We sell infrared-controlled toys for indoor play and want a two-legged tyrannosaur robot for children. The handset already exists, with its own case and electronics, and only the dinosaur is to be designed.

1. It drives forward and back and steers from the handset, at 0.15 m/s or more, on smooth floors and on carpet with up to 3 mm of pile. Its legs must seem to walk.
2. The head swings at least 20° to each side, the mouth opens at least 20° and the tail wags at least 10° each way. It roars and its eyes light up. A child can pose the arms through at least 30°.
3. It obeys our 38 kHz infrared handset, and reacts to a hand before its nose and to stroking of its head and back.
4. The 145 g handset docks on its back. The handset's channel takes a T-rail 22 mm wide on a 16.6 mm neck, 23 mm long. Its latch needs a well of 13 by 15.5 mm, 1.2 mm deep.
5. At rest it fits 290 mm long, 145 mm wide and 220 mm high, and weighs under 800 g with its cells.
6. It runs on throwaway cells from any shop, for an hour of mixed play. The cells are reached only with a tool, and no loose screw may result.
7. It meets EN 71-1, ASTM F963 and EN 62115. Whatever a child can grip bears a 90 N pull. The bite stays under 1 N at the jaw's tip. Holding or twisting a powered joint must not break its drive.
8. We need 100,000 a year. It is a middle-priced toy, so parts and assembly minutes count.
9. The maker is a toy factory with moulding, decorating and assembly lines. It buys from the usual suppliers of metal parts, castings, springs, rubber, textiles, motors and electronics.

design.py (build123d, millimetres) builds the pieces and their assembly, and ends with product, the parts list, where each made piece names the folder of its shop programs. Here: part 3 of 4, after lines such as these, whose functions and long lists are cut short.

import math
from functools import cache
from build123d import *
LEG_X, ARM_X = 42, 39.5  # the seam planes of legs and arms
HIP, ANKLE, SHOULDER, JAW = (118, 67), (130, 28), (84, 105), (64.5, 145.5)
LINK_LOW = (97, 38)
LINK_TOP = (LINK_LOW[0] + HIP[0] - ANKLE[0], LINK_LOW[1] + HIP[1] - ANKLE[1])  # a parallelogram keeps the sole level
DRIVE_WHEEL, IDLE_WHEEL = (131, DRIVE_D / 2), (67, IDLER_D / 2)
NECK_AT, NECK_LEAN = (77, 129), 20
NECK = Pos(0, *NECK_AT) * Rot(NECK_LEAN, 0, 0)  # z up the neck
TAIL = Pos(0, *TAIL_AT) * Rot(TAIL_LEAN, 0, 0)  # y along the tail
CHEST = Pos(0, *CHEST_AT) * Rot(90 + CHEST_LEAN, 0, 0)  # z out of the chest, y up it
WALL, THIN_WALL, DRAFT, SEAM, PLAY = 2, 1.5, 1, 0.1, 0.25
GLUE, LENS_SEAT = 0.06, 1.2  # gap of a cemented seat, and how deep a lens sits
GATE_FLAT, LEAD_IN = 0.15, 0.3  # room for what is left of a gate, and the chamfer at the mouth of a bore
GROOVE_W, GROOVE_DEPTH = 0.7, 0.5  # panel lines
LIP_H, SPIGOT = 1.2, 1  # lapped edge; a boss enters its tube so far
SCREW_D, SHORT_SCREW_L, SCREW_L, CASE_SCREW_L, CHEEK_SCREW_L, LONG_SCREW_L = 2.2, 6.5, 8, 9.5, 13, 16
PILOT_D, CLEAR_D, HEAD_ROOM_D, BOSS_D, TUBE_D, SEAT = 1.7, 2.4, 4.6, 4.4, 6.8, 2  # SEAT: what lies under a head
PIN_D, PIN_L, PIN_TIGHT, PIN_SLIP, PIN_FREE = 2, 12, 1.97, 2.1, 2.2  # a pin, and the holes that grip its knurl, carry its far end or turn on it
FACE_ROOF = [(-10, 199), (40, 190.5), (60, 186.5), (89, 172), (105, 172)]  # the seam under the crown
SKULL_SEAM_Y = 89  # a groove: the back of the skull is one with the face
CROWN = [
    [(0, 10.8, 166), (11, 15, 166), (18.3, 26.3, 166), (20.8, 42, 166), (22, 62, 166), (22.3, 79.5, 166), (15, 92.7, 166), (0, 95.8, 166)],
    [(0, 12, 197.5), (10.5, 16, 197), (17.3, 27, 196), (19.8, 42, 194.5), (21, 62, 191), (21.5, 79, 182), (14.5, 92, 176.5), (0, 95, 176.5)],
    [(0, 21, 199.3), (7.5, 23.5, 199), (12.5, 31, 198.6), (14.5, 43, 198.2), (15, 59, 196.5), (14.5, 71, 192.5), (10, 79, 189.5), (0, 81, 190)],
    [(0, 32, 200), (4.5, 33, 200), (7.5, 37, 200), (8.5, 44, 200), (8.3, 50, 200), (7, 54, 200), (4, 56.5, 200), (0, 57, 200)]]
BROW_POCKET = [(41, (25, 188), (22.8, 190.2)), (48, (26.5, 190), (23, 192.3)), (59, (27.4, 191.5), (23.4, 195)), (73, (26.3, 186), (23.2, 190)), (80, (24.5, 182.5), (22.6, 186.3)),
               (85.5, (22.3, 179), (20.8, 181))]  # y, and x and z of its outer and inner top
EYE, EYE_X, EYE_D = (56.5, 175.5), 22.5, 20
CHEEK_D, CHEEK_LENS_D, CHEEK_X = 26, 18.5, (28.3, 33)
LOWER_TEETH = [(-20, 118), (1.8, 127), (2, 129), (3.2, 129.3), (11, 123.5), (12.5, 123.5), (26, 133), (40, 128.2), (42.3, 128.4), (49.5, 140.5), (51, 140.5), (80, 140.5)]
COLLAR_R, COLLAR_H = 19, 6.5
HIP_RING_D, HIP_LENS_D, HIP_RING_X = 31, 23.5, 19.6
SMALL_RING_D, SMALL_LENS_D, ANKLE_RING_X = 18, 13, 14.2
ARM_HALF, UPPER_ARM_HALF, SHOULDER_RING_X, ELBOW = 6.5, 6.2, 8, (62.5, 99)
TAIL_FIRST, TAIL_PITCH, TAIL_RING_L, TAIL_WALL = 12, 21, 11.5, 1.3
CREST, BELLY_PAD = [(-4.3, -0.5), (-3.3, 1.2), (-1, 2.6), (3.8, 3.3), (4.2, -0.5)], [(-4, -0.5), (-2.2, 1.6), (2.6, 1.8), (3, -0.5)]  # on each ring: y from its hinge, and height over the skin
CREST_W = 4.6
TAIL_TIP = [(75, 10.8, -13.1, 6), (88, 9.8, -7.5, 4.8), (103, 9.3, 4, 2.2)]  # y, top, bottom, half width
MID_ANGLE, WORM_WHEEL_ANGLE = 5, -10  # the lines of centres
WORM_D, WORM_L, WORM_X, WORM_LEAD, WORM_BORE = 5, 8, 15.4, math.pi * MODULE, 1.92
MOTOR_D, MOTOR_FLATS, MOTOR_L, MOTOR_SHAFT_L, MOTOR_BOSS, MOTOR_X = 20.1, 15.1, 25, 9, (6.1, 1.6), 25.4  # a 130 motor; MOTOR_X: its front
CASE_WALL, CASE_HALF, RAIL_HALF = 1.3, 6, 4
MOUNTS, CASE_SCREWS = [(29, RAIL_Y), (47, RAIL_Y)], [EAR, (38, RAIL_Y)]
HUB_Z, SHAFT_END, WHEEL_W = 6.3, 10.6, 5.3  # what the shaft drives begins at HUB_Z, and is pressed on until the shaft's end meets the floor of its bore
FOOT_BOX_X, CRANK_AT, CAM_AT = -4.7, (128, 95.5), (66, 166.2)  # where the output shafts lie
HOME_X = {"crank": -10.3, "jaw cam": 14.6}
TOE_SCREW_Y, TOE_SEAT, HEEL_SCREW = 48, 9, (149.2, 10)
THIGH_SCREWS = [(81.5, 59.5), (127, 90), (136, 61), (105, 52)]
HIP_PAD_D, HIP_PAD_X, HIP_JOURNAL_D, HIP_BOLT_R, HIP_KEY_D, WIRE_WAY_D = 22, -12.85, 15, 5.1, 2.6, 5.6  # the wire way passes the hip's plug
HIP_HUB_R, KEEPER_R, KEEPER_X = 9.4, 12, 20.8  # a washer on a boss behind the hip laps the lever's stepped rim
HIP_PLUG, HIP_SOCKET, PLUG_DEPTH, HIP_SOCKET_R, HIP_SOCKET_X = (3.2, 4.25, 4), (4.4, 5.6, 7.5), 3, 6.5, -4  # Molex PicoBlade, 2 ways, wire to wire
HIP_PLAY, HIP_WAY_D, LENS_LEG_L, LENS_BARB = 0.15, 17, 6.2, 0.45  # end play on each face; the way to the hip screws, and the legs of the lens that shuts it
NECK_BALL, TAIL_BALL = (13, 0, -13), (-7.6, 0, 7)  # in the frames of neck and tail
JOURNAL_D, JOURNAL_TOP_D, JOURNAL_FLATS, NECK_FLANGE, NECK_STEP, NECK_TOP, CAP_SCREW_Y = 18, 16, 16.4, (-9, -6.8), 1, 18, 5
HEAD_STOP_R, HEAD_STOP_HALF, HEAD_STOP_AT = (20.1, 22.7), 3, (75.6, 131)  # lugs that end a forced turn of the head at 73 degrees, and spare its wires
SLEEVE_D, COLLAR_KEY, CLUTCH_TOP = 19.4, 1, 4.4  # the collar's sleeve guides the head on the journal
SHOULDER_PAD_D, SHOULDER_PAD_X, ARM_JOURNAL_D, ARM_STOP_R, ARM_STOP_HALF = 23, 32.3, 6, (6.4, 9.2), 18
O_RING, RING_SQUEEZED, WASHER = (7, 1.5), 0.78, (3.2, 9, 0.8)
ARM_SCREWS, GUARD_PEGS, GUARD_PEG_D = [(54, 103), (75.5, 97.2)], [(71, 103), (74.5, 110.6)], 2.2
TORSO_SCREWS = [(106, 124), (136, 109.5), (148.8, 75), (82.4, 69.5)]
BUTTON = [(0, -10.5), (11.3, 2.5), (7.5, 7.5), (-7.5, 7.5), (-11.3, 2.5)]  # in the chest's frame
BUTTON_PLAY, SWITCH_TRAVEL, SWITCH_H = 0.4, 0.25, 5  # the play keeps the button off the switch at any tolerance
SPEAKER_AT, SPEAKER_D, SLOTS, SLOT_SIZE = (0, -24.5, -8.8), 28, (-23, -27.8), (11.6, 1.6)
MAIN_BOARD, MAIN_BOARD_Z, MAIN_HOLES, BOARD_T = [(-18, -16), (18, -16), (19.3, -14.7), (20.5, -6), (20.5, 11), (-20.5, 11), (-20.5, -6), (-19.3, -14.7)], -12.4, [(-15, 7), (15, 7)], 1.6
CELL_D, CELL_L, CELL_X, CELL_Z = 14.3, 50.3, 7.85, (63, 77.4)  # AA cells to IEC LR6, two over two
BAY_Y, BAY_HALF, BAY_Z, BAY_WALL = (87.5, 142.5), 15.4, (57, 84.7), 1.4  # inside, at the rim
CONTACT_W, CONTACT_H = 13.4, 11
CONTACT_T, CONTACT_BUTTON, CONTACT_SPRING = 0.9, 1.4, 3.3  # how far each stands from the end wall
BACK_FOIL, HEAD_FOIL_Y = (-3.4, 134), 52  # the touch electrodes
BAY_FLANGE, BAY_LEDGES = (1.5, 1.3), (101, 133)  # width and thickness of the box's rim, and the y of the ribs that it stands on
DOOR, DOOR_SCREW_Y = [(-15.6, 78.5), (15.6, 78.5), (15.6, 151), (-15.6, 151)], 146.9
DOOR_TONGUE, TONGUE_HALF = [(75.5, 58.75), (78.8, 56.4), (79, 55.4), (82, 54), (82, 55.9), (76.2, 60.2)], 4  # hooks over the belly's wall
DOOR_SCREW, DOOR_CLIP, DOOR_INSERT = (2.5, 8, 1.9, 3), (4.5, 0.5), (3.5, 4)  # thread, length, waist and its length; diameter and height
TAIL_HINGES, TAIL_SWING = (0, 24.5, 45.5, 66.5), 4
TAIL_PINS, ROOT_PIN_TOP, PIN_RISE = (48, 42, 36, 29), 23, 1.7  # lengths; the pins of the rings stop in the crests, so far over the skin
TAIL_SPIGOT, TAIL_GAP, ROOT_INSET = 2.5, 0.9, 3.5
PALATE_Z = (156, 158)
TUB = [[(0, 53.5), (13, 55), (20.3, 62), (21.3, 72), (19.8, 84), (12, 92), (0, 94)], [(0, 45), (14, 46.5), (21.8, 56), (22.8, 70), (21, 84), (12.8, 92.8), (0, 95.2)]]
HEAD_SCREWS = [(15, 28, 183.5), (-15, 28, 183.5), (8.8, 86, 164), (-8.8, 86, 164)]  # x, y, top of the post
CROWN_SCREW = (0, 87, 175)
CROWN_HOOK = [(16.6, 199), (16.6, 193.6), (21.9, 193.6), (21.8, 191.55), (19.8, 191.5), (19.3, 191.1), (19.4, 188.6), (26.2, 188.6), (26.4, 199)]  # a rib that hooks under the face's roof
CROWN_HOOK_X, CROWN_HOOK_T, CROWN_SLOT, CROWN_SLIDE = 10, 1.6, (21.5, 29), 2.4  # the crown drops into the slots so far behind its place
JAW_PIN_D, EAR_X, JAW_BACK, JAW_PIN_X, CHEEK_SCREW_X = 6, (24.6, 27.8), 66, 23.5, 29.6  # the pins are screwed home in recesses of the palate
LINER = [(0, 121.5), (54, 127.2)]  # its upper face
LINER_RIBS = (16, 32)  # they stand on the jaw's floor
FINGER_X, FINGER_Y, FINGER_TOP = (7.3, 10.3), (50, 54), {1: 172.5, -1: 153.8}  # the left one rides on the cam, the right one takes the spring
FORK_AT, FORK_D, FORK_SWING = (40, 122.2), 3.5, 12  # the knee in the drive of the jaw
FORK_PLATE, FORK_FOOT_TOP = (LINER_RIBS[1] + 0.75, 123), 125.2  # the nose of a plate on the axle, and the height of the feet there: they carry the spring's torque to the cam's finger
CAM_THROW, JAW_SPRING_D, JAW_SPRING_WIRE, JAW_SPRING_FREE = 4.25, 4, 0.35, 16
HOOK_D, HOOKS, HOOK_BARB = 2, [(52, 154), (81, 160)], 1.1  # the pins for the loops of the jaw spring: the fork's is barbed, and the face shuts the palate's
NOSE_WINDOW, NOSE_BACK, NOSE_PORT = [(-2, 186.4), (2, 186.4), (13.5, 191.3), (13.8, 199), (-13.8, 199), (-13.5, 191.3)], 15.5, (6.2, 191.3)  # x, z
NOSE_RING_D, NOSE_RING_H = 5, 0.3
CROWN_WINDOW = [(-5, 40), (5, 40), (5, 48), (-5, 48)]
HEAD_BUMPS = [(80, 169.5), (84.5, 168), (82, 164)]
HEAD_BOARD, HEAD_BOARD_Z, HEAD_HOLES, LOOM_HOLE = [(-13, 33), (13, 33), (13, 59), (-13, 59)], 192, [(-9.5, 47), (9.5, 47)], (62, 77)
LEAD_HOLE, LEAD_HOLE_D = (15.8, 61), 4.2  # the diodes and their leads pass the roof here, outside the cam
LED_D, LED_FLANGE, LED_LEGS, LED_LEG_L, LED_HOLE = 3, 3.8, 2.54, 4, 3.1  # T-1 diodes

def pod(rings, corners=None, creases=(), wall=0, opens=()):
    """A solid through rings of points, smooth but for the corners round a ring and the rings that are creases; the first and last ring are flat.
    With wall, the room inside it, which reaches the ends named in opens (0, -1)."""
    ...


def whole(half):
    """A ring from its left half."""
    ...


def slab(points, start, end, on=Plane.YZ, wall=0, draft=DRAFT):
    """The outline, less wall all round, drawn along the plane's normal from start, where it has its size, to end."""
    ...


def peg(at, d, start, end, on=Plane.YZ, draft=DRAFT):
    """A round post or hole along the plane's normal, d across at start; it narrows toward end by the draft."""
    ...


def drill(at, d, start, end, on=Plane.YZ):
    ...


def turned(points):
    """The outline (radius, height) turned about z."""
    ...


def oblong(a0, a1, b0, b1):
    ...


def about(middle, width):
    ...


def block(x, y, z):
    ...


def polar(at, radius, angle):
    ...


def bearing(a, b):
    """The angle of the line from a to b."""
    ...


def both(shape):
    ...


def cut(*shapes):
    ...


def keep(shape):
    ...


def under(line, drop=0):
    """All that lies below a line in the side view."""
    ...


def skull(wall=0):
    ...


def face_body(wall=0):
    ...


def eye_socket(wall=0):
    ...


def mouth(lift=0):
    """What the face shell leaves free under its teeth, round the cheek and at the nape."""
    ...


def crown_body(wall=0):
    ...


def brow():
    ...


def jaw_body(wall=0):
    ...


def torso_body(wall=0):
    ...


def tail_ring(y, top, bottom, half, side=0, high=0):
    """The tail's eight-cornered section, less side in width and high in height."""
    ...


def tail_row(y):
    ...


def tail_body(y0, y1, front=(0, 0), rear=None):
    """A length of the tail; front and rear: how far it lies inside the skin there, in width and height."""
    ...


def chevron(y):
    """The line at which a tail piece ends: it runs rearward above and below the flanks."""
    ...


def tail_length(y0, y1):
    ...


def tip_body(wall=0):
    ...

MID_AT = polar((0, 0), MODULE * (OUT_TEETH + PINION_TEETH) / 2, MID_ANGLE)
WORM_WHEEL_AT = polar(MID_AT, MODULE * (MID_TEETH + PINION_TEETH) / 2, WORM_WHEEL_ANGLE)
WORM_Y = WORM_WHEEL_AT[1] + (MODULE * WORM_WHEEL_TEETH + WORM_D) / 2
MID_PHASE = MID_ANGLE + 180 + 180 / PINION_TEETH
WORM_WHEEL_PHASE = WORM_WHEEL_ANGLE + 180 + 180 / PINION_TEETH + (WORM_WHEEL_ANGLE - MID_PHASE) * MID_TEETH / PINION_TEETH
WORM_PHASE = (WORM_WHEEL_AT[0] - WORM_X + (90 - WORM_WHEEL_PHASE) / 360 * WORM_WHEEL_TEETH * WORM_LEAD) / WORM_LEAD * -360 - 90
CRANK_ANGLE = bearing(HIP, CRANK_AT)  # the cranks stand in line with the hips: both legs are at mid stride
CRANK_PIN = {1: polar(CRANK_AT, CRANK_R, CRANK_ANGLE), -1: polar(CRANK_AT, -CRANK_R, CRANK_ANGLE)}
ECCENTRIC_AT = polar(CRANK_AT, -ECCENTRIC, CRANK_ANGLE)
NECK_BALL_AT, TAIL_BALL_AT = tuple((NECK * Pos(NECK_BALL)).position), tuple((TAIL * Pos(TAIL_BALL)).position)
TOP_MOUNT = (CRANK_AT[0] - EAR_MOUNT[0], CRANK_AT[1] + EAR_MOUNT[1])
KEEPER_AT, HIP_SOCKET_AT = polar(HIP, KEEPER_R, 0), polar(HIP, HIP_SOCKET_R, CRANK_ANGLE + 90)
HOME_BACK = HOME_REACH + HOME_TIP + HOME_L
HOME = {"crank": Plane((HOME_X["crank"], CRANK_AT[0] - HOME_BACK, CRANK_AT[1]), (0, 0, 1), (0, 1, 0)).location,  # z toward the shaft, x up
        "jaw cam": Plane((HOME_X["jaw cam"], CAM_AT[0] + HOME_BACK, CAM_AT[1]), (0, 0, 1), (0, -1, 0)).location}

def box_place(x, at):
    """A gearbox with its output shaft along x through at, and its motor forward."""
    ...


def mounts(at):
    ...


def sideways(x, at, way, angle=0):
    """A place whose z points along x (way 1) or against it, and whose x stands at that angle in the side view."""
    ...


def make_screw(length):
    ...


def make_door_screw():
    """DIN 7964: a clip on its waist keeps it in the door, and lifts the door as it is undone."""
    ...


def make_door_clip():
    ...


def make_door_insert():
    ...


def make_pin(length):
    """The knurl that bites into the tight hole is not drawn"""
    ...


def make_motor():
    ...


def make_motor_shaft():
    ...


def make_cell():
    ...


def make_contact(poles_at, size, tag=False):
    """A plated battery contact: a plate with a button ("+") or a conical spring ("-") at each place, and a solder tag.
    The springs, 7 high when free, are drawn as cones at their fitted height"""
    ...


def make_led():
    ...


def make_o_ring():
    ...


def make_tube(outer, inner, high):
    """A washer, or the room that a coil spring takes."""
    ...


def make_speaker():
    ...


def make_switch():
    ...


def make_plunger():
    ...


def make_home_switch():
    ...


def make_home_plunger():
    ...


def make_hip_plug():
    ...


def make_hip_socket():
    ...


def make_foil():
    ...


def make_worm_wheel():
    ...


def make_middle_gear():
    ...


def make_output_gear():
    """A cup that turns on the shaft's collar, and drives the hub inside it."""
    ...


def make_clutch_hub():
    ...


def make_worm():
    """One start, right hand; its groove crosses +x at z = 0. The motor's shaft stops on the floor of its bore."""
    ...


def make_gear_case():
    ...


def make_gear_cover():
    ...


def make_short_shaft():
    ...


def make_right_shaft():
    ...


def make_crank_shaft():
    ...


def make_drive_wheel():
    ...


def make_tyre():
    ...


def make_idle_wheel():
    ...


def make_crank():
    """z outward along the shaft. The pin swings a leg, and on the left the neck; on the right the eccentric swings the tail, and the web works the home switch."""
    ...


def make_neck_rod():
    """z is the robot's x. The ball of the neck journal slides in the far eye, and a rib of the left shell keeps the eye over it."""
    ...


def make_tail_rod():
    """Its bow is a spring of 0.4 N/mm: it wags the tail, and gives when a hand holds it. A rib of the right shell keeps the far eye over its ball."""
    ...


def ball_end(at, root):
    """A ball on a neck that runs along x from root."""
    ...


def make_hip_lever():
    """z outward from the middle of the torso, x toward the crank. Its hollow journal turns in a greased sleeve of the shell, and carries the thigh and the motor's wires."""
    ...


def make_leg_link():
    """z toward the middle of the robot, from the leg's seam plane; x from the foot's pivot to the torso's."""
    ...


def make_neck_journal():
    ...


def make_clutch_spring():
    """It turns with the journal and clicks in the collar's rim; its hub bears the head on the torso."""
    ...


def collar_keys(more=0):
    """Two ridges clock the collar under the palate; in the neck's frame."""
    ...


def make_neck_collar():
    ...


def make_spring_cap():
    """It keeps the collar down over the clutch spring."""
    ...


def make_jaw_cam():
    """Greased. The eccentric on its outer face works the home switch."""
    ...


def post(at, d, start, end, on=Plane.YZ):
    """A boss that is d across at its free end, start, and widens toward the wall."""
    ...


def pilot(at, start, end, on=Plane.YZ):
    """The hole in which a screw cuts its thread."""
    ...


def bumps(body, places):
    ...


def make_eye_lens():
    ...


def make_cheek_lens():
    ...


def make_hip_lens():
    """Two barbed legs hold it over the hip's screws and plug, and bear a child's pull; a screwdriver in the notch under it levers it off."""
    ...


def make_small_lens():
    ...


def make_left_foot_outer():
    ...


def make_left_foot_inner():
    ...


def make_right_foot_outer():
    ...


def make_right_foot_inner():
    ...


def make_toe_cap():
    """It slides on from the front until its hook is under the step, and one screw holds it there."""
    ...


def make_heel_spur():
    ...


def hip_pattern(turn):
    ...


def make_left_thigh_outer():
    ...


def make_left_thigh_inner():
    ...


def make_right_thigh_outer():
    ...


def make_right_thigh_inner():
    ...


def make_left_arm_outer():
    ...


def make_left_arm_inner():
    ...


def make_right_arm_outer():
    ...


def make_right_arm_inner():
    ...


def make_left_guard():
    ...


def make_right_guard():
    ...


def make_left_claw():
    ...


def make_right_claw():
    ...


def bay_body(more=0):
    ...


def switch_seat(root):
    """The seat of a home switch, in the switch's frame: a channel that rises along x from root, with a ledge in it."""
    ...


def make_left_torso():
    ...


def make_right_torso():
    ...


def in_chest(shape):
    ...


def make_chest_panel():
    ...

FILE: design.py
def make_power_button():
    top = MAIN_BOARD_Z + SWITCH_H + BUTTON_PLAY
    with BuildPart() as button:
        add(slab(BUTTON, -6, 4, Plane.XY, -0.08) & in_chest(torso_body(-0.7)))
        add(slab(BUTTON, -7, 4, Plane.XY, -1.4, 0) & in_chest(torso_body(WALL + 0.05)))  # flange
        cut(in_chest(torso_body(WALL + 1.2)) - post((0, 0), 3.2, top, 2, Plane.XY))
        with BuildSketch(Plane.XY.offset(3)) as symbol:
            Circle(3.6)
            Circle(2.7, mode=Mode.SUBTRACT)
            with Locations((0, 3)):
                Rectangle(3, 3, mode=Mode.SUBTRACT)
            with Locations((0, 2.2)):
                Rectangle(0.9, 4.4)
        cut(extrude(symbol.sketch, -4, mode=Mode.PRIVATE) - in_chest(torso_body(-0.3)))
    return button.part


def make_battery_box():
    (y0, y1), (z0, z1) = BAY_Y, BAY_Z
    lean = (z1 - z0) * math.tan(math.radians(0.55))
    guides = [slab(oblong(x - w, x + w, y - 0.7, y + 0.7), z1 + 0.1, z0 + 2, Plane.XY, draft=0.55) for x, w in ((-BAY_HALF, 1.5), (0, 1.6), (BAY_HALF, 1.5)) for y in (y0 + lean + 1.65, y1 - lean - 1.65)]
    with BuildPart() as bay:
        add(bay_body())
        add(slab(oblong(*about(0, 2 * (BAY_HALF + BAY_WALL + BAY_FLANGE[0])), BAY_LEDGES[0] - 3, BAY_LEDGES[1] + 3), z0, z0 + BAY_FLANGE[1], Plane.XY))
        add(slab([(-3.6, y1 + 0.5), (3.6, y1 + 0.5), (3.4, DOOR_SCREW_Y), [0, DOOR_SCREW_Y + 3.4], (-3.4, DOOR_SCREW_Y)], z0, z0 + DOOR_INSERT[1] + 2, Plane.XY))
        cut(slab(oblong(-BAY_HALF, BAY_HALF, y0, y1), z0, z1, Plane.XY, draft=0.55).cut(*guides, slab(oblong(-0.68, 0.68, y0 - 1, y1 - 1.8), z1 + 0.1, CELL_Z[0], Plane.XY, draft=0.55)))
        cut(drill((0, DOOR_SCREW_Y), DOOR_INSERT[0] - 0.05, z0 - 1, z0 + 8, Plane.XY))  # as the hot insert leaves it
        cut(*both(block((CELL_X - 1.4, CELL_X + 1.4), (y1 - 0.5, y1 + 3), (z0 - 1, CELL_Z[0] - 4.9))))  # for the solder tags
        keep(torso_body(WALL + SEAM))
    return bay.part


def make_battery_door():
    """A tongue holds it in front, and one captive screw behind."""
    at, top = (0, DOOR_SCREW_Y), BAY_Z[0] - DOOR_CLIP[1]
    rib = lambda half, y, z: slab(oblong(-half, half, *about(y, 1.1)), z, 35, Plane.XY, draft=-0.55)
    ribs = [rib(13, y, CELL_Z[0] - CELL_D / 2 - 0.15) for y in (100, 130)] + [rib(9, BAY_Y[0] - BAY_WALL / 2, BAY_Z[0] - 0.1)]  # two hold the cells up, one bears on the box
    with BuildPart() as door:
        add(slab(DOOR, 35, BAY_Z[0] + 0.5, Plane.XY, 0.2, 0.55) & torso_body())
        cut(torso_body(WALL).cut(post(at, 7.2, top, 35, Plane.XY), *ribs))
        add(slab(DOOR_TONGUE, -TONGUE_HALF, TONGUE_HALF, draft=0) & slab(oblong(-TONGUE_HALF, TONGUE_HALF, 70, 90), 52, 62, Plane.XY, 0.05))
        cut(post(at, 2 * DOOR_SCREW[0] + 0.3, top - SEAT, 35, Plane.XY), drill(at, DOOR_SCREW[0] + 0.2, 40, 60, Plane.XY))
    return door.part


def make_board(shape, holes):
    with BuildPart() as board:
        add(slab(shape, 0, BOARD_T, Plane.XY, draft=0))
        cut(*(drill(at, CLEAR_D, -1, 2, Plane.XY) for at in holes))
    return board.part


def make_main_board():
    return make_board(MAIN_BOARD, MAIN_HOLES)


def make_head_board():
    return make_board(HEAD_BOARD, HEAD_HOLES)


# Tail


def ring_y(k):
    """Where the grey ring k (0 to 2) begins; 3 is the tip."""
    return TAIL_FIRST + k * TAIL_PITCH


def pin_span(k):
    top = tail_row(TAIL_HINGES[k])[1] + PIN_RISE if k else ROOT_PIN_TOP
    return top - TAIL_PINS[k], top


def make_tail_ring(k):
    """Its pin is pressed up through the pad until it stops in the crest."""
    y, hinge = ring_y(k), TAIL_HINGES[k + 1]
    with BuildPart() as ring:
        add(tail_body(y - 1, y + 24) & tail_length(y, y + TAIL_RING_L))
        for shape, face, way in ((CREST, 1, 1), (BELLY_PAD, 2, -1)):
            side_view, skin = [(hinge + u, tail_row(hinge + u)[face] + way * h) for u, h in shape], tail_row(hinge)[face]
            add(slab(side_view, -5, 5, draft=0) & slab(oblong(*about(0, CREST_W), y, y + 30), skin - way * 2, skin + way * 5, Plane.XY, draft=2))
        cut(tail_body(y - 2, y + 25, (TAIL_WALL, TAIL_WALL)), drill((0, hinge), PIN_TIGHT, -30, pin_span(k + 1)[1], Plane.XY))
    return ring.part


def knuckle_span(k):
    """From where to where knuckle k runs along the flanks, and how far it lies inside the skin at each end."""
    snug = TAIL_WALL + GLUE
    start = ring_y(k - 1) + TAIL_SPIGOT + TAIL_GAP if k else -4
    return start, ring_y(k) + TAIL_SPIGOT, (TAIL_WALL + 0.9, TAIL_WALL + 0.45) if k else (snug + 0.4, ROOT_INSET), (snug, snug)


def knuckle_body(k, wall=0):
    start, end, front, rear = knuckle_span(k)
    rows = [tail_row(start - 1), *(TAIL_TIP[:2] if k == 3 else (tail_row(end - TAIL_SPIGOT), tail_row(end + 12)))]
    return pod([tail_ring(*row, side + wall, high + wall) for row, (side, high) in zip(rows, (front, rear, rear))], None, (1,))


def knuckle_length(k):
    start, end = knuckle_span(k)[:2]
    if k:
        return tail_length(start, end)
    return slab([(start + 0.5, 30), (start + 0.5, 15.5), (5, 11.5), (5, 2), (3, -13), (start + 0.5, -18), (start + 0.5, -36), *chevron(end)[::-1]], -20, 20, draft=0)


def make_knuckle(k):
    with BuildPart() as knuckle:
        add(knuckle_body(k) & knuckle_length(k))
        cut(knuckle_body(k, TAIL_WALL), drill((0, TAIL_HINGES[k]), PIN_FREE if k else PIN_TIGHT, -30, 30, Plane.XY))
    return knuckle.part


def make_tail_root():
    return make_knuckle(0)


def make_front_knuckle():
    return make_knuckle(1)


def make_middle_knuckle():
    return make_knuckle(2)


def make_rear_knuckle():
    return make_knuckle(3)


def make_front_ring():
    return make_tail_ring(0)


def make_middle_ring():
    return make_tail_ring(1)


def make_rear_ring():
    return make_tail_ring(2)


def make_tail_tip():
    y = ring_y(3)
    with BuildPart() as tip:
        add(tip_body() & tail_length(y, 110))
        cut(tip_body(TAIL_WALL) & block((-9, 9), (60, 96), (-20, 20)))
    return tip.part


def make_tail_lever():
    """Pressed on the root's pin; its paddle fits between the flanks of the first knuckle."""
    z = TAIL_BALL[2]
    with BuildPart() as lever:
        add(slab([(-2.4, 0), (-2.4, 6), (-12, 6.5), (-12, 9.5), (12, 9.5), (12, 6.5), (2.4, 6), (2.4, 0)], z, z - 2.5, Plane.XY) & knuckle_body(0, TAIL_WALL + 0.05))
        add([peg((0, 0), 5.6, z, z + way * 3, Plane.XY) for way in (1, -1)])
        add(ball_end(TAIL_BALL, -2))
        cut(drill((0, 0), PIN_TIGHT, z - 4, z + 4, Plane.XY))
    return lever.part


# Head


def nose_region(less=0):
    return slab(NOSE_WINDOW, 2, -NOSE_BACK + less, Plane.XZ, less, 0.6)


def socket_bulge(wall=WALL):
    """What the eye's socket takes from the room inside: it runs up to the roof, so that the core draws."""
    return pod([[(EYE_X - wall + 0.025 * (176 - z), y, z) for y, z in ((41, 175), (48, 162), (65, 161), (70.5, 175), (70.5, 195), (40.5, 195))],
                [(32, y, z) for y, z in ((19, 181), (45, 159.5), (67, 158.5), (76, 175), (76.5, 195), (18.5, 195))]])


def face_bores():
    return [post((x, y), HEAD_ROOM_D, z + SEAT, 200, Plane.XY) for x, y, z in HEAD_SCREWS]


def skull_seams(more=0):
    return both(slab(oblong(15, 35, *about(SKULL_SEAM_Y, GROOVE_W - 0.3 + 2 * more)), 138, 175, Plane.XY, draft=-0.55) - skull(GROOVE_DEPTH + more))


def make_face():
    tubes = [post((x, y), TUBE_D, z, 200, Plane.XY) for x, y, z in HEAD_SCREWS]
    screw_at, screw_z = CROWN_SCREW[:2], CROWN_SCREW[2]
    tubes += [post(screw_at, BOSS_D, screw_z - 7, 180, Plane.XY), *(post(at, BOSS_D, HEAD_BOARD_Z - 6, 190, Plane.XY) for at in HEAD_HOLES)]
    x, y, z = HEAD_SCREWS[3]
    tubes += [slab(oblong(*about(x, 2.4), HOOKS[1][0] - 1.8, y - 2.6), z, 190, Plane.XY, draft=-0.55)]  # shuts the pin of the jaw spring
    with BuildPart() as face:
        add(face_body())
        add(post(screw_at, BOSS_D, screw_z, screw_z - 4, Plane.XY))
        cut(*skull_seams())
        add([shape for bump in bumps(face_body(), HEAD_BUMPS) for shape in both(bump)])
        cut(face_body(WALL).cut(*both(socket_bulge()), *tubes), *both(eye_socket()), mouth(), nose_region())
        add(both(sideways(EYE_X - 0.5, EYE, 1) * turned(oblong(EYE_D / 2 + GLUE, EYE_D / 2 + 1, 0, 1.5))))
        add([post(at, BOSS_D, HEAD_BOARD_Z, 188.2, Plane.XY) for at in HEAD_HOLES])
        cut(*face_bores(), *(drill((x, y), CLEAR_D, z - 1, 200, Plane.XY) for x, y, z in HEAD_SCREWS), *(drill(at, PILOT_D, 184, 200, Plane.XY) for at in HEAD_HOLES))
        cut(pilot(screw_at, screw_z + 0.1, screw_z - 8, Plane.XY), *both(slab(oblong(*about(CROWN_HOOK_X, CROWN_HOOK_T + 2 * PLAY), *CROWN_SLOT), 190, 196, Plane.XY)))
        cut(slab(oblong(-7.5, 7.5, *LOOM_HOLE), 170, 190, Plane.XY), *both(drill(EYE, LED_HOLE, 15, 25)), *both(drill(LEAD_HOLE, LEAD_HOLE_D, 182, 190, Plane.XY)))
    return face.part


def make_nose_window():
    ports = [(way * NOSE_PORT[0], NOSE_PORT[1]) for way in (1, -1)]
    with BuildPart() as window:
        add(face_body() & nose_region(GLUE))
        add([peg(at, NOSE_RING_D, 2 - NOSE_BACK, 0, Plane.XZ, 0.6) & skull(-NOSE_RING_H) for at in ports])
        split(bisect_by=Plane.XY.offset(NOSE_WINDOW[0][1] + 1.5 * GATE_FLAT))
        cut((skull(WALL) & slab(oblong(-20, 20, 180, NOSE_PORT[1] + 2.05), -NOSE_BACK - 1, 0, Plane.XZ)).cut(*(post(at, 5.8, -NOSE_BACK + 2, 0, Plane.XZ) for at in ports)))
        cut(*(drill(at, LED_HOLE, -8, -NOSE_BACK - 1, Plane.XZ) for at in ports), *(post(at, 3.4, -9.5, 0, Plane.XZ) for at in ports))
    return window.part


def brow_pocket():
    return pod([[(x + 0.4, y, 165), (x, y, z), (inner, y, top), (inner - 0.5, y, 165)] for y, (x, z), (inner, top) in BROW_POCKET], None, (1, 2, 3, 4))


def make_crown():
    """Two hooks hold it down in front, and one screw behind keeps them engaged."""
    at, z = CROWN_SCREW[:2], CROWN_SCREW[2]
    throat_y, throat_z = CROWN_HOOK[2]
    roof = under(FACE_ROOF, -1.5 * GLUE) & block((0, 20), (10, throat_y), (throat_z, 200))
    hook = (slab(CROWN_HOOK, 0, 20, draft=0) & slab(oblong(*about(CROWN_HOOK_X, CROWN_HOOK_T), 10, 30), 188, 200, Plane.XY, draft=-0.6)) - roof
    with BuildPart() as crown:
        add(crown_body() - under(FACE_ROOF, -GLUE))
        add(both(brow()))
        cut(crown_body(THIN_WALL), *both(brow_pocket()), face_body(-GLUE * 1.5), slab(CROWN_WINDOW, 195, 202, Plane.XY, draft=0))
        add([shape & crown_body(THIN_WALL / 2) for shape in (post(at, TUBE_D, z, 200, Plane.XY), *both(hook))])
        cut(post(at, HEAD_ROOM_D, z + SEAT, 200, Plane.XY), drill(at, CLEAR_D, z - 1, 200, Plane.XY))
    return crown.part


def make_crown_window():
    top = CROWN[-1][0][2]
    with BuildPart() as window:
        add(slab(CROWN_WINDOW, top - THIN_WALL - GLUE, top - 0.2, Plane.XY, GLUE))
        add(slab(CROWN_WINDOW, top - THIN_WALL - GLUE, top - THIN_WALL - 1.2, Plane.XY, -1))
        cut(slab(CROWN_WINDOW, top - 2 * THIN_WALL, top - THIN_WALL + 0.2, Plane.XY, 0.9))  # room for the receiver
    return window.part


def tub_body(wall=0):
    floor = lambda y: NECK_AT[1] + COLLAR_H / math.cos(math.radians(NECK_LEAN)) + (y - NECK_AT[0]) * math.tan(math.radians(NECK_LEAN))
    return pod([whole([(x, y, floor(y)) for x, y in TUB[0]]), whole([(x, y, PALATE_Z[1]) for x, y in TUB[1]])], (2, 4, 8, 10), (), wall, (-1,))


def hook_pin(at, top):
    return peg((-sum(FINGER_X) / 2, at[0]), HOOK_D, at[1] - 0.7, top, Plane.XY)


def finger_slots():
    return both(slab(oblong(FINGER_X[0] - 0.7, FINGER_X[1] + 0.7, 41.5, FINGER_Y[1] + 3.2), 120, PALATE_Z[1] + 0.01, Plane.XY, draft=0.55))


def jaw_seat():
    """The recess for a pin of the jaw, and the hole for its screw."""
    return [drill(JAW, JAW_PIN_D + 0.05, EAR_X[0], JAW_PIN_X), pilot(JAW, EAR_X[0], 17)]


def make_palate():
    middle = (NECK * Pos(0, 0, COLLAR_H + WALL / 2)).position
    posts = [post((x, y), BOSS_D, z, PALATE_Z[0] + 1 if y < JAW[0] else 140, Plane.XY) for x, y, z in HEAD_SCREWS]
    with BuildPart() as palate:
        add(face_body(WALL + SEAM) & block((-40, 40), (3.2, 50), PALATE_Z))
        add(tub_body())
        add(both(peg(JAW, 10, 20.5, EAR_X[0] - PLAY)))
        add(both(slab(oblong(*HEAD_STOP_R, HEAD_STOP_AT[0] - HEAD_STOP_HALF, HEAD_STOP_AT[0] + HEAD_STOP_HALF), HEAD_STOP_AT[1], PALATE_Z[1], Plane.XY, draft=-0.55)))
        lug = slab(oblong(-sum(FINGER_X) / 2 - 1.1, -sum(FINGER_X) / 2 + 1.1, HOOKS[1][0] - 1.1, HEAD_SCREWS[3][1] - 1), HOOKS[1][1] - 0.2, 138, Plane.XY, draft=-0.55)
        pads = both(slab(oblong(18.3, 23, *about(JAW[0], BOSS_D)), JAW[1] + BOSS_D / 2, 125, Plane.XY, draft=-0.55))  # more thread for the screws of the cheeks
        web = slab(oblong(HOME_X["jaw cam"] + 3, 23, CAM_AT[0] + HOME_BACK - 1.1, CAM_AT[0] + HOME_BACK + 1.3), PALATE_Z[1] - 0.5, 125, Plane.XY, draft=-0.55)
        cut(tub_body(WALL).cut(*posts[2:], *pads, web))
        add([rib - NECK * block((-25, 25), (-5, 25), (-10, COLLAR_H + WALL / 2)) for rib in (lug, *(HOME["jaw cam"] * rib for rib in switch_seat(-30)))])
        add(hook_pin(HOOKS[1], HEAD_SCREWS[3][2] - 0.15))
        add(posts[:2] + [post((x, y), BOSS_D - 0.02, z, PALATE_Z[1] - 1, Plane.XY) for x, y, z in HEAD_SCREWS[2:]])
        add([slab(oblong(RAIL_HALF, 13, y - 2.2, y + 2.2), PALATE_Z[1] - 0.5, z + 2.6, Plane.XY, draft=0.6) for y, z in mounts(CAM_AT)])
        cut(*(pilot(at, 13.5, RAIL_HALF - 0.5) for at in mounts(CAM_AT)), *(pilot((x, y), z + 0.1, z - 13, Plane.XY) for x, y, z in HEAD_SCREWS))
        cut(*(hole for left in jaw_seat() for hole in both(left)), *(NECK * key for key in collar_keys(0.04)))
        cut(*finger_slots())
        with BuildSketch(Plane.XY.offset(125)):  # the collar's sleeve stands aslant in this hole
            with Locations((0, middle.Y)):
                Ellipse(SLEEVE_D / 2 + 0.2, (SLEEVE_D / 2 + 0.15) * math.cos(math.radians(NECK_LEAN)) + WALL / 2 * math.sin(math.radians(NECK_LEAN)) + 0.1)
        extrude(amount=20, mode=Mode.SUBTRACT)
    return palate.part


def make_cheek_cap():
    """z outward. The jaw turns on its pin, which a screw under the lens holds in the palate."""
    (x0, x1), r, seat, pin = CHEEK_X, CHEEK_D / 2, CHEEK_LENS_D / 2 + GLUE, JAW_PIN_D / 2
    with BuildPart() as cap:
        add(turned([(CLEAR_D / 2, JAW_PIN_X), (pin - 0.35, JAW_PIN_X), (pin - 0.05, JAW_PIN_X + LEAD_IN), (pin, x0 - 0.2), (4.4, x0 - 0.2), (4.5, x1 - 3), (r - 1.9, x1 - 3), (r - 1.8, x0), (r, x0), (r - 0.1, x1 - 2.2),
                    [r - 0.8, x1 - 0.6], (r - 2.4, x1), (seat, x1), (seat, x1 - LENS_SEAT), (HEAD_ROOM_D / 2 + 0.05, x1 - LENS_SEAT), (HEAD_ROOM_D / 2, CHEEK_SCREW_X), (CLEAR_D / 2 + 0.07, CHEEK_SCREW_X)]))
    return cap.part


def throat():
    """What the jaw leaves free for the palate's throat and the neck."""
    return slab([(-EAR_X[0], 95), (-EAR_X[0], 59), [0, 50.5], (EAR_X[0], 59), (EAR_X[0], 95)], 126, 160, Plane.XY, draft=-0.6), \
        slab([(-EAR_X[0], 95), (-EAR_X[0], 59), [0, 50.5], (EAR_X[0], 59), (EAR_X[0], 95)], 126, 110, Plane.XY, draft=-0.6)


def make_jaw():
    side_view = [polar(JAW, 6, 140), list(polar(JAW, 6, 70)), polar(JAW, 6, 0), (JAW_BACK - 0.2, 135), (JAW_BACK - 0.3, 120), (49, 120), (50, 136)]
    ear = slab(side_view, 20, 30, draft=0) & slab(oblong(*EAR_X, 40, 80), 152, 118, Plane.XY, draft=-0.6) & (jaw_body(0.3) + block((20, 30), (40, 80), (135, 155)))
    with BuildPart() as jaw:
        add(jaw_body())
        cut(jaw_body(WALL))
        keep(under(LOWER_TEETH))
        cut(under([(JAW_BACK - 0.3, 120), (JAW_BACK, 150), (90, 150)]), *both(drill(JAW, CHEEK_D + 2 * PLAY, EAR_X[1] - 0.01, 40)))
        add(both(ear))
        cut(*throat(), drill(JAW, JAW_PIN_D + PLAY, -40, 40))
    return jaw.part


def make_jaw_liner():
    top = LINER[1][1]
    with BuildPart() as liner:
        add(slab([*LINER, *((y, z - THIN_WALL) for y, z in LINER[::-1])], -35, 35, draft=0))
        add([slab(oblong(-14, 14, y - 0.6, y + 0.6), LINER[0][1] + (top - LINER[0][1]) * y / LINER[1][0] - 0.5, 115, Plane.XY, draft=0.6) for y in LINER_RIBS])
        add(slab(oblong(0.35 - FINGER_X[0], FINGER_X[0] - 0.35, *about(FORK_AT[0] + FORK_D / 2 + 0.75, 1.3)), FORK_AT[1] + 3, 115, Plane.XY, draft=0.6))  # the fork turns between this rib and the next
        keep(jaw_body(WALL + GLUE))
        cut(*both(slab([(FINGER_X[1] + 1, FINGER_Y[1] + 1), (FINGER_X[1] + 3, 51), (21, 47), (26.5, 36), (35, 36), (35, FINGER_Y[1] + 1)], 110, 130, Plane.XY, draft=0)))
        cut(*both(block((FINGER_X[0] - 0.4, FINGER_X[1] + 0.4), (FORK_AT[0] - 2.5, FINGER_Y[1] + 1), (110, 130))))
    return liner.part


def make_jaw_fork():
    """The cam and the spring work on its fingers, and the spring keeps its heels on the jaw's floor. A hand that shuts the jaw against the cam only tips it forward."""
    (y, z), r, (front, rear), top = FORK_AT, FORK_D / 2, FINGER_Y, LINER[1][1]
    foot = [(y - 1.2, FORK_FOOT_TOP), (y - 1.5, z), (y + 0.6, z - r + 0.3), (front - 3, z + 0.9), (front - 2, z), (rear + 0.1, z), (rear + 0.1, top), (front + 0.2, top + 2)]
    nose, nose_top = FORK_PLATE
    plate = [(nose, z), (nose + 0.2, z - r + 0.05), (y, z - r + 0.05), (y, z + r - 0.05), (nose + 0.1, nose_top)]
    with BuildPart() as fork:
        add(both(slab(foot, 0, 12, draft=0) & jaw_body(WALL + 0.02) & slab(oblong(*FINGER_X, y - 5, rear), z - r, 135, Plane.XY, -0.1, 0.6)))
        add(drill(FORK_AT, FORK_D, -FINGER_X[1] - 0.15, FINGER_X[1] + 0.15))
        add(slab(plate, -FINGER_X[1] - 0.15, FINGER_X[1] + 0.15, draft=0))
        for side, high in FINGER_TOP.items():
            add(slab(oblong(*sorted(side * x for x in FINGER_X), *FINGER_Y), top - 1.2, high, Plane.XY, draft=0.6))
        (hook_y, hook_z), x = HOOKS[0], -sum(FINGER_X) / 2
        add(hook_pin(HOOKS[0], hook_z + 2.2))
        add(slab([(x + 0.9, hook_y), (x - 0.9, hook_y), (x - 0.9, hook_y - HOOK_BARB), [x, hook_y - HOOK_BARB - 0.9], (x + 0.9, hook_y - HOOK_BARB)], hook_z + 1, hook_z + 2.2, Plane.XY, draft=0))
    return fork.part


# Where the copies go

SIDES = {1: "left", -1: "right"}
LEG, ARM = {s: Pos(s * LEG_X, 0, 0) for s in SIDES}, {s: Pos(s * ARM_X, 0, 0) for s in SIDES}
BOXES = [box_place(LEG_X + FOOT_BOX_X, DRIVE_WHEEL), box_place(-LEG_X - FOOT_BOX_X, DRIVE_WHEEL), box_place(0, CRANK_AT), box_place(0, CAM_AT)]
MOTOR = Plane((MOTOR_X, WORM_Y, 0), (0, 0, 1), (-1, 0, 0)).location  # in a gearbox
UPSIDE_DOWN, SCREW_SEAT = Rot(180, 0, 0), SPIGOT + SEAT
WASHER_X = SHOULDER_PAD_X - WALL - WASHER[2]
JAW_SPRING_ENDS = [(-sum(FINGER_X) / 2, y + way * (HOOK_D + JAW_SPRING_WIRE) / 2, z) for (y, z), way in zip(HOOKS, (-1, 1))]
JAW_SPRING_L, DOOR_POST_Z = math.dist(*JAW_SPRING_ENDS), BAY_Z[0] - DOOR_CLIP[1]
HIP_SOCKETS = {s: sideways(s * (LEG_X + HIP_SOCKET_X), HIP_SOCKET_AT, s, CRANK_ANGLE + 90) for s in SIDES}
OVER_BOARD, UNDER_BOARD = HEAD_BOARD_Z + BOARD_T + 1.1, HEAD_BOARD_Z - 1.1  # where the wires leave the head board's sockets
MAIN_PLACE = CHEST * Pos(0, 0, MAIN_BOARD_Z) * Rot(0, 180, 0)  # the switch is on its underside


def make_jaw_spring():
    return make_tube(JAW_SPRING_D, JAW_SPRING_D - 2 * JAW_SPRING_WIRE, JAW_SPRING_L)


def on_bay_wall(end, x, z, turn=0):
    """A place on the battery box's front (0) or rear (1) wall, with z toward the cells."""
    way, lean = 1 - 2 * end, math.radians(0.55)
    return Plane((x, BAY_Y[end] + way * (z - BAY_Z[0]) * math.tan(lean), z), (-way, 0, 0), (0, way * math.cos(lean), -math.sin(lean))).location * Rot(0, 0, turn)


def cell_place(x, z, plus_end):
    """The cell's plus pole lies on the button at that end."""
    way = 1 - 2 * plus_end
    return Plane((x, on_bay_wall(plus_end, x, z).position.Y + way * (CONTACT_BUTTON + CELL_L), z), (1, 0, 0), (0, -way, 0)).location


def back_foil_place():
    point, normal = max(torso_body(WALL).find_intersection_points(Axis((*BACK_FOIL, 0), (0, 0, 1))), key=lambda hit: hit[0].Z)
    return Plane(point - normal * GLUE * 2, Vector(1, 0, 0).cross(normal), -normal).location


if __name__ == "__main__":
    screw, short_screw, case_screw, long_screw, pin = make_screw(SCREW_L), make_screw(SHORT_SCREW_L), make_screw(CASE_SCREW_L), make_screw(LONG_SCREW_L), make_pin(PIN_L)
    gear_case, gear_cover, worm, worm_wheel, middle_gear, output_gear = make_gear_case(), make_gear_cover(), make_worm(), make_worm_wheel(), make_middle_gear(), make_output_gear()
    motor, motor_shaft, short_shaft, drive_wheel, tyre, idle_wheel = make_motor(), make_motor_shaft(), make_short_shaft(), make_drive_wheel(), make_tyre(), make_idle_wheel()
    toe_cap, heel_spur, crank, hip_lever, leg_link, cheek_cap = make_toe_cap(), make_heel_spur(), make_crank(), make_hip_lever(), make_leg_link(), make_cheek_cap()
    eye_lens, cheek_lens, hip_lens, small_lens = make_eye_lens(), make_cheek_lens(), make_hip_lens(), make_small_lens()
    cell, led, foil, o_ring, washer = make_cell(), make_led(), make_foil(), make_o_ring(), make_tube(WASHER[1], WASHER[0], WASHER[2])

    clutch_hub, home_switch, home_plunger, hip_socket, hip_plug, cheek_screw = make_clutch_hub(), make_home_switch(), make_home_plunger(), make_hip_socket(), make_hip_plug(), make_screw(CHEEK_SCREW_L)
    twin_contact = make_contact([("+", (0, (CELL_Z[1] - CELL_Z[0]) / 2)), ("-", (0, (CELL_Z[0] - CELL_Z[1]) / 2))], (CONTACT_W, CONTACT_H + CELL_Z[1] - CELL_Z[0]))
    wheel_x = LEG_X + FOOT_BOX_X + HUB_Z + WHEEL_W / 2
    assembly = Compound(children=[
        Pos() * make_right_torso(),  # Right torso-1
        Pos() * make_left_torso(),  # Left torso-1
        *[sideways(-SCREW_SEAT, at, -1) * screw for at in TORSO_SCREWS],  # Torso screw
        back_foil_place() * foil,  # Touch foil-1
        CHEST * make_chest_panel(),  # Chest panel-1
        CHEST * make_power_button(),  # Power button-1
        CHEST * Pos(SPEAKER_AT) * make_speaker(),  # Speaker-1
        CHEST * Pos(0, 0, MAIN_BOARD_Z) * make_switch(),  # Switch-1
        CHEST * Pos(0, 0, MAIN_BOARD_Z) * make_plunger(),  # Switch plunger-1
        MAIN_PLACE * make_main_board(),  # Main board-1
        *[CHEST * Pos(*at, MAIN_BOARD_Z - BOARD_T) * UPSIDE_DOWN * short_screw for at in MAIN_HOLES],  # Board screw
        Pos() * make_battery_box(),  # Battery box-1
        *[on_bay_wall(0, s * CELL_X, sum(CELL_Z) / 2, 90 - 90 * s) * twin_contact for s in SIDES],  # Twin contact
        on_bay_wall(1, 0, CELL_Z[1]) * make_contact([("-", (CELL_X, 0)), ("+", (-CELL_X, 0))], (CONTACT_W + 2 * CELL_X, CONTACT_H)),  # Bridge contact-1
        on_bay_wall(1, CELL_X, CELL_Z[0]) * make_contact([("+", (0, 0))], (CONTACT_W, CONTACT_H), True),  # Plus contact-1
        on_bay_wall(1, -CELL_X, CELL_Z[0]) * make_contact([("-", (0, 0))], (CONTACT_W, CONTACT_H), True),  # Minus contact-1
        *[cell_place(s * CELL_X, CELL_Z[row], (row + (s > 0)) % 2) * cell for row in (1, 0) for s in SIDES],  # Cell
        Pos() * make_battery_door(),  # Battery door-1
        Pos(0, DOOR_SCREW_Y, DOOR_POST_Z - SEAT) * UPSIDE_DOWN * make_door_screw(),  # Door screw-1
        Pos(0, DOOR_SCREW_Y, DOOR_POST_Z) * make_door_clip(),  # Door clip-1
        Pos(0, DOOR_SCREW_Y, BAY_Z[0]) * UPSIDE_DOWN * make_door_insert(),  # Door insert-1
        *[box * gear_case for box in BOXES],  # Gear case
        *[box * gear_cover for box in BOXES],  # Gear cover
        *[box * Pos(*at, -PIN_L / 2) * pin for box in BOXES for at in (MID_AT, WORM_WHEEL_AT)],  # Gear pin
        *[box * Pos(*at, RAIL_HALF) * case_screw for box in BOXES for at in CASE_SCREWS],  # Gearbox screw
        *[box * MOTOR * motor for box in BOXES],  # Motor
        *[box * MOTOR * motor_shaft for box in BOXES],  # Motor shaft
        *[box * Pos(WORM_X, WORM_Y) * Rot(0, 90, 0) * Rot(0, 0, WORM_PHASE) * worm for box in BOXES],  # Worm
        *[box * Pos(WORM_WHEEL_AT) * Rot(0, 0, WORM_WHEEL_PHASE) * worm_wheel for box in BOXES],  # Worm wheel
        *[box * Pos(MID_AT) * Rot(0, 0, MID_PHASE) * middle_gear for box in BOXES],  # Middle gear
        *[box * Rot(0, 0, MID_ANGLE) * output_gear for box in BOXES],  # Output gear
        *[box * Rot(0, 0, MID_ANGLE) * clutch_hub for box in BOXES],  # Clutch hub
        *[BOXES[k] * short_shaft for k in (0, 3)],  # Short shaft
        BOXES[1] * make_right_shaft(),  # Right shaft-1
        BOXES[2] * Rot(0, 0, -CRANK_ANGLE) * make_crank_shaft(),  # Crank shaft-1
        *[place * home_switch for place in HOME.values()],  # Home switch
        *[place * home_plunger for place in HOME.values()],  # Home plunger
        *[sideways(s * (LEG_X + FOOT_BOX_X - RAIL_HALF - SEAT), at, -s) * long_screw for s in SIDES for at in mounts(DRIVE_WHEEL)],  # Mount screw
        *[sideways(RAIL_HALF, at, 1) * long_screw for at in mounts(CRANK_AT)],  # Mount screw
        *[sideways(-RAIL_HALF, at, -1) * long_screw for at in mounts(CAM_AT)],  # Mount screw
        sideways(-RAIL_HALF - SEAT, TOP_MOUNT, -1) * long_screw,  # Mount screw-9
        *[sideways(0, CRANK_AT, s, CRANK_ANGLE + 90 - 90 * s) * crank for s in SIDES],  # Crank
        sideways(0, CRANK_PIN[1], 1, bearing(CRANK_PIN[1], NECK_BALL_AT[1:])) * make_neck_rod(),  # Neck rod-1
        sideways(0, ECCENTRIC_AT, 1, bearing(ECCENTRIC_AT, TAIL_BALL_AT[1:])) * make_tail_rod(),  # Tail rod-1
        *[sideways(0, HIP, s, CRANK_ANGLE) * hip_lever for s in SIDES],  # Hip lever
        *[sideways(s * (KEEPER_X - HIP_PLAY - WASHER[2]), KEEPER_AT, s) * washer for s in SIDES],  # Keeper washer
        *[sideways(s * (KEEPER_X - HIP_PLAY - WASHER[2]), KEEPER_AT, -s) * short_screw for s in SIDES],  # Keeper screw
        *[HIP_SOCKETS[s] * hip_socket for s in SIDES],  # Hip socket
        *[HIP_SOCKETS[s] * Pos(0, 0, HIP_SOCKET[2] - PLUG_DEPTH) * hip_plug for s in SIDES],  # Hip plug
        *[sideways(s * LEG_X, LINK_LOW, -s, bearing(LINK_LOW, LINK_TOP)) * leg_link for s in SIDES],  # Leg link
        LEG[1] * make_left_thigh_inner(),  # Left thigh inner-1
        LEG[1] * make_left_thigh_outer(),  # Left thigh outer-1
        LEG[-1] * make_right_thigh_inner(),  # Right thigh inner-1
        LEG[-1] * make_right_thigh_outer(),  # Right thigh outer-1
        *[sideways(s * (LEG_X - SCREW_SEAT), at, -s) * screw for s in SIDES for at in THIGH_SCREWS],  # Thigh screw
        *[sideways(s * (LEG_X + HIP_PAD_X + WALL), at, s) * screw for s in SIDES for at in hip_pattern(0)],  # Hip screw
        *[sideways(s * (LEG_X + HIP_RING_X - LENS_SEAT), HIP, s) * hip_lens for s in SIDES],  # Hip lens
        *[sideways(s * (LEG_X + ANKLE_RING_X - LENS_SEAT), ANKLE, s) * small_lens for s in SIDES],  # Small lens
        LEG[1] * make_left_foot_inner(),  # Left foot inner-1
        LEG[1] * make_left_foot_outer(),  # Left foot outer-1
        LEG[-1] * make_right_foot_inner(),  # Right foot inner-1
        LEG[-1] * make_right_foot_outer(),  # Right foot outer-1
        *[LEG[s] * toe_cap for s in SIDES],  # Toe cap
        *[LEG[s] * heel_spur for s in SIDES],  # Heel spur
        *[sideways(s * (LEG_X - SCREW_SEAT), HEEL_SCREW, -s) * screw for s in SIDES],  # Heel screw
        *[LEG[s] * Pos(0, TOE_SCREW_Y, TOE_SEAT - SEAT) * UPSIDE_DOWN * screw for s in SIDES],  # Toe screw
        *[sideways(s * wheel_x, DRIVE_WHEEL, s) * drive_wheel for s in SIDES],  # Drive wheel
        *[sideways(s * wheel_x, DRIVE_WHEEL, s) * tyre for s in SIDES],  # Tyre
        *[sideways(s * LEG_X, IDLE_WHEEL, s) * idle_wheel for s in SIDES],  # Idle wheel
        *[sideways(s * (LEG_X - PIN_L / 2), IDLE_WHEEL, s) * pin for s in SIDES],  # Wheel pin
        ARM[1] * make_left_arm_inner(),  # Left arm inner-1
        ARM[1] * make_left_arm_outer(),  # Left arm outer-1
        ARM[1] * make_left_guard(),  # Left guard-1
        ARM[1] * make_left_claw(),  # Left claw-1
        ARM[-1] * make_right_arm_inner(),  # Right arm inner-1
        ARM[-1] * make_right_arm_outer(),  # Right arm outer-1
        ARM[-1] * make_right_guard(),  # Right guard-1
        ARM[-1] * make_right_claw(),  # Right claw-1
        *[sideways(s * (ARM_X + SHOULDER_RING_X - LENS_SEAT), SHOULDER, s) * small_lens for s in SIDES],  # Small lens
        *[sideways(s * (ARM_X - SCREW_SEAT), at, -s) * short_screw for s in SIDES for at in ARM_SCREWS],  # Arm screw
        *[sideways(s * (ARM_X - UPPER_ARM_HALF - O_RING[1] * RING_SQUEEZED / 2), SHOULDER, s) * o_ring for s in SIDES],  # Friction ring
        *[sideways(s * WASHER_X, SHOULDER, s) * washer for s in SIDES],  # Shoulder washer
        *[sideways(s * WASHER_X, SHOULDER, -s) * screw for s in SIDES],  # Shoulder screw
        TAIL * make_tail_root(),  # Tail root-1
        TAIL * make_tail_lever(),  # Tail lever-1
        TAIL * make_front_ring(),  # Front ring-1
        TAIL * make_front_knuckle(),  # Front knuckle-1
        TAIL * make_middle_ring(),  # Middle ring-1
        TAIL * make_middle_knuckle(),  # Middle knuckle-1
        TAIL * make_rear_ring(),  # Rear ring-1
        TAIL * make_rear_knuckle(),  # Rear knuckle-1
        TAIL * make_tail_tip(),  # Tail tip-1
        TAIL * Pos(0, TAIL_HINGES[0], pin_span(0)[0]) * make_pin(TAIL_PINS[0]),  # Root pin-1
        TAIL * Pos(0, TAIL_HINGES[1], pin_span(1)[0]) * make_pin(TAIL_PINS[1]),  # Front pin-1
        TAIL * Pos(0, TAIL_HINGES[2], pin_span(2)[0]) * make_pin(TAIL_PINS[2]),  # Middle pin-1
        TAIL * Pos(0, TAIL_HINGES[3], pin_span(3)[0]) * make_pin(TAIL_PINS[3]),  # Rear pin-1
        NECK * make_neck_journal(),  # Neck journal-1
        NECK * make_neck_collar(),  # Neck collar-1
        NECK * make_clutch_spring(),  # Clutch spring-1
        NECK * Pos(0, 0, NECK_TOP) * make_spring_cap(),  # Spring cap-1
        *[NECK * Pos(0, s * CAP_SCREW_Y, NECK_TOP + WALL) * screw for s in SIDES],  # Cap screw
        Pos() * make_palate(),  # Palate-1
        Pos() * make_face(),  # Face-1
        *[Pos(x, y, z + SEAT) * screw for x, y, z in HEAD_SCREWS],  # Head screw
        Pos() * make_nose_window(),  # Nose window-1
        Pos(NOSE_PORT[0], NOSE_BACK - 1, NOSE_PORT[1]) * Rot(90, 0, 0) * led,  # Nose diode-1
        Pos(-NOSE_PORT[0], NOSE_BACK - 1, NOSE_PORT[1]) * Rot(90, 0, 0) * led,  # Nose sensor-1
        *[sideways(s * (EYE_X - WALL - 1.05), EYE, s) * led for s in SIDES],  # Eye LED
        *[sideways(s * EYE_X, EYE, s) * eye_lens for s in SIDES],  # Eye lens
        Pos(0, 0, HEAD_BOARD_Z) * make_head_board(),  # Head board-1
        *[Pos(*at, HEAD_BOARD_Z + BOARD_T) * short_screw for at in HEAD_HOLES],  # Board screw
        Pos() * make_crown(),  # Crown-1
        Pos(CROWN_SCREW) * Pos(0, 0, SEAT) * screw,  # Crown screw-1
        Pos() * make_crown_window(),  # Crown window-1
        Pos(0, HEAD_FOIL_Y, CROWN[-1][0][2] - THIN_WALL) * UPSIDE_DOWN * foil,  # Touch foil-2
        *[sideways(0, JAW, s) * cheek_cap for s in SIDES],  # Cheek cap
        *[sideways(s * CHEEK_SCREW_X, JAW, s) * cheek_screw for s in SIDES],  # Cheek screw
        *[sideways(s * (CHEEK_X[1] - LENS_SEAT), JAW, s) * cheek_lens for s in SIDES],  # Cheek lens
        sideways(HUB_Z, CAM_AT, 1, 180) * make_jaw_cam(),  # Jaw cam-1
        Pos() * make_jaw(),  # Jaw-1
        Pos() * make_jaw_liner(),  # Jaw liner-1
        Pos() * make_jaw_fork(),  # Jaw fork-1
        Pos(JAW_SPRING_ENDS[0]) * Rot(bearing(*(end[1:] for end in JAW_SPRING_ENDS)) - 90, 0, 0) * make_jaw_spring(),  # Jaw spring-1
    ])

    # The product

    def n(name, *numbers):
        return [f"{name}-{k}" for k in numbers or (1,)]

    def made(material, finish, *names):
        return {name: {"folder": name.lower().replace(" ", "_"), "material": material, "finish": finish} for name in names}

    def bought(what, *names, **more):
        return {name: {"bought": what, **more} for name in names}

    def handed(*names):
        return [f"{side.title()} {name}" for side in SIDES.values() for name in names]

    def hinge(name, on, at, axis=(1, 0, 0), **more):
        return {"name": name, "type": "hinge", "on": on, "moves": name, "at": list(at), "axis": list(axis), **more}

    def put(copies, way=None, travel=30, **more):
        return {"put": [copies] if isinstance(copies, str) else copies, **({"from": list(way), "travel": travel} if way else {}), **more}

    def group(name, *steps):
        return {"group": name, "steps": list(steps)}

    def spot(place, *at):
        return list((place * Pos(*at)).position)

    def way(place, *along):
        return list((place * Pos(*along)).position - place.position)

    LEFT, RIGHT, FRONT, REAR, UP, DOWN = (1, 0, 0), (-1, 0, 0), (0, -1, 0), (0, 1, 0), (0, 0, 1), (0, 0, -1)
    NECK_UP, TAIL_UP, TAIL_BACK, TAIL_FRONT, CHEST_IN, CHEST_OUT = (way(*along) for along in ((NECK, *UP), (TAIL, *UP), (TAIL, *REAR), (TAIL, *FRONT), (CHEST, *DOWN), (CHEST, *UP)))
    HANDS = [(1, 1, "left", "Left"), (-1, 2, "right", "Right")]  # sign, number of the copy, names
    DRIVES = [("left wheel", "left foot", "Short shaft-1"), ("right wheel", "right foot", "Right shaft-1"), ("crank", "torso", "Crank shaft-1"), ("jaw cam", "head", "Short shaft-2")]
    TAIL_LINKS = [("tail", "Tail root-1", "Front ring-1", "Root pin-1"), ("tail 2", "Front knuckle-1", "Middle ring-1", "Front pin-1"),
                  ("tail 3", "Middle knuckle-1", "Rear ring-1", "Middle pin-1"), ("tail tip", "Rear knuckle-1", "Tail tip-1", "Rear pin-1")]

    pieces = {
        **made("ABS", "white plastic", *handed("torso", "thigh inner", "thigh outer", "foot inner", "foot outer", "arm inner", "arm outer", "guard"), "Chest panel", "Power button", "Battery box", "Battery door",
               "Face", "Crown", "Palate", "Cheek cap", "Jaw", "Jaw liner", "Neck collar", "Spring cap", "Tail root", "Front knuckle", "Middle knuckle", "Rear knuckle"),
        **made("ABS", "#75767a plastic", *handed("claw"), "Toe cap", "Heel spur", "Front ring", "Middle ring", "Rear ring", "Tail tip"),
        **made("PC", "#14609c plastic", "Eye lens", "Cheek lens", "Hip lens", "Small lens", "Nose window", "Crown window"),
        **made("acetal (POM)", "white plastic", "Gear case", "Gear cover", "Drive wheel", "Worm wheel", "Middle gear", "Output gear", "Clutch hub", "Crank", "Neck rod", "Tail rod", "Hip lever", "Leg link",
               "Neck journal", "Clutch spring", "Tail lever", "Jaw cam", "Jaw fork", "Idle wheel"),
        **made("PA6", "white plastic", "Worm"),
        **made("rubber", "black rubber", "Tyre"),
        **made("cold-heading steel C10C", "nickel", "Short shaft", "Right shaft", "Crank shaft"),
        **made("spring steel", "steel", "Jaw spring"),
        **made("FR4", "green", "Main board", "Head board"),
        **bought(f"TAPPING {SCREW_D}x{SCREW_L}", *(f"{place} screw" for place in ("Torso", "Crown", "Thigh", "Hip", "Heel", "Toe", "Shoulder", "Cap", "Head"))),
        **bought(f"TAPPING {SCREW_D}x{SHORT_SCREW_L}", "Board screw", "Arm screw", "Keeper screw"),
        **bought(f"TAPPING {SCREW_D}x{CASE_SCREW_L}", "Gearbox screw"),
        **bought(f"TAPPING {SCREW_D}x{CHEEK_SCREW_L}", "Cheek screw"),
        **bought(f"TAPPING {SCREW_D}x{LONG_SCREW_L}", "Mount screw"),
        **bought(f"captive pan head screw DIN 7964 M{DOOR_SCREW[0]} x {DOOR_SCREW[1]}", "Door screw", material="steel", finish="nickel", grams=0.5,
                 threads=[{"male": True, "d": DOOR_SCREW[0], "pitch": 0.45, "from": [0, 0, -DOOR_SCREW[3]], "to": [0, 0, -DOOR_SCREW[1]]}]),
        **bought(f"DIN6799 {DOOR_SCREW[2]}", "Door clip"),
        **bought(f"INSERT M{DOOR_SCREW[0]}x{DOOR_INSERT[1]}", "Door insert"),
        **{name: {"bought": f"knurled steel axle pin {PIN_D} x {length}", "material": "steel", "finish": "nickel", "grams": round(0.0247 * length, 2)}
           for name, length in (("Gear pin", PIN_L), ("Wheel pin", PIN_L), *((link[3][:-2], length) for link, length in zip(TAIL_LINKS, TAIL_PINS)))},
        **bought("large washer ISO 7093 M3, 9 x 0.8", "Shoulder washer", "Keeper washer", material="steel", finish="zinc steel", grams=0.35),
        **bought(f"ORING {O_RING[0]}x{O_RING[1]}", "Friction ring"),
        **bought("CELL AA", "Cell", grams=23),
        **bought("blue LED 3 mm, 3 V 20 mA", "Eye LED", material="PC", finish="clear", grams=0.12),
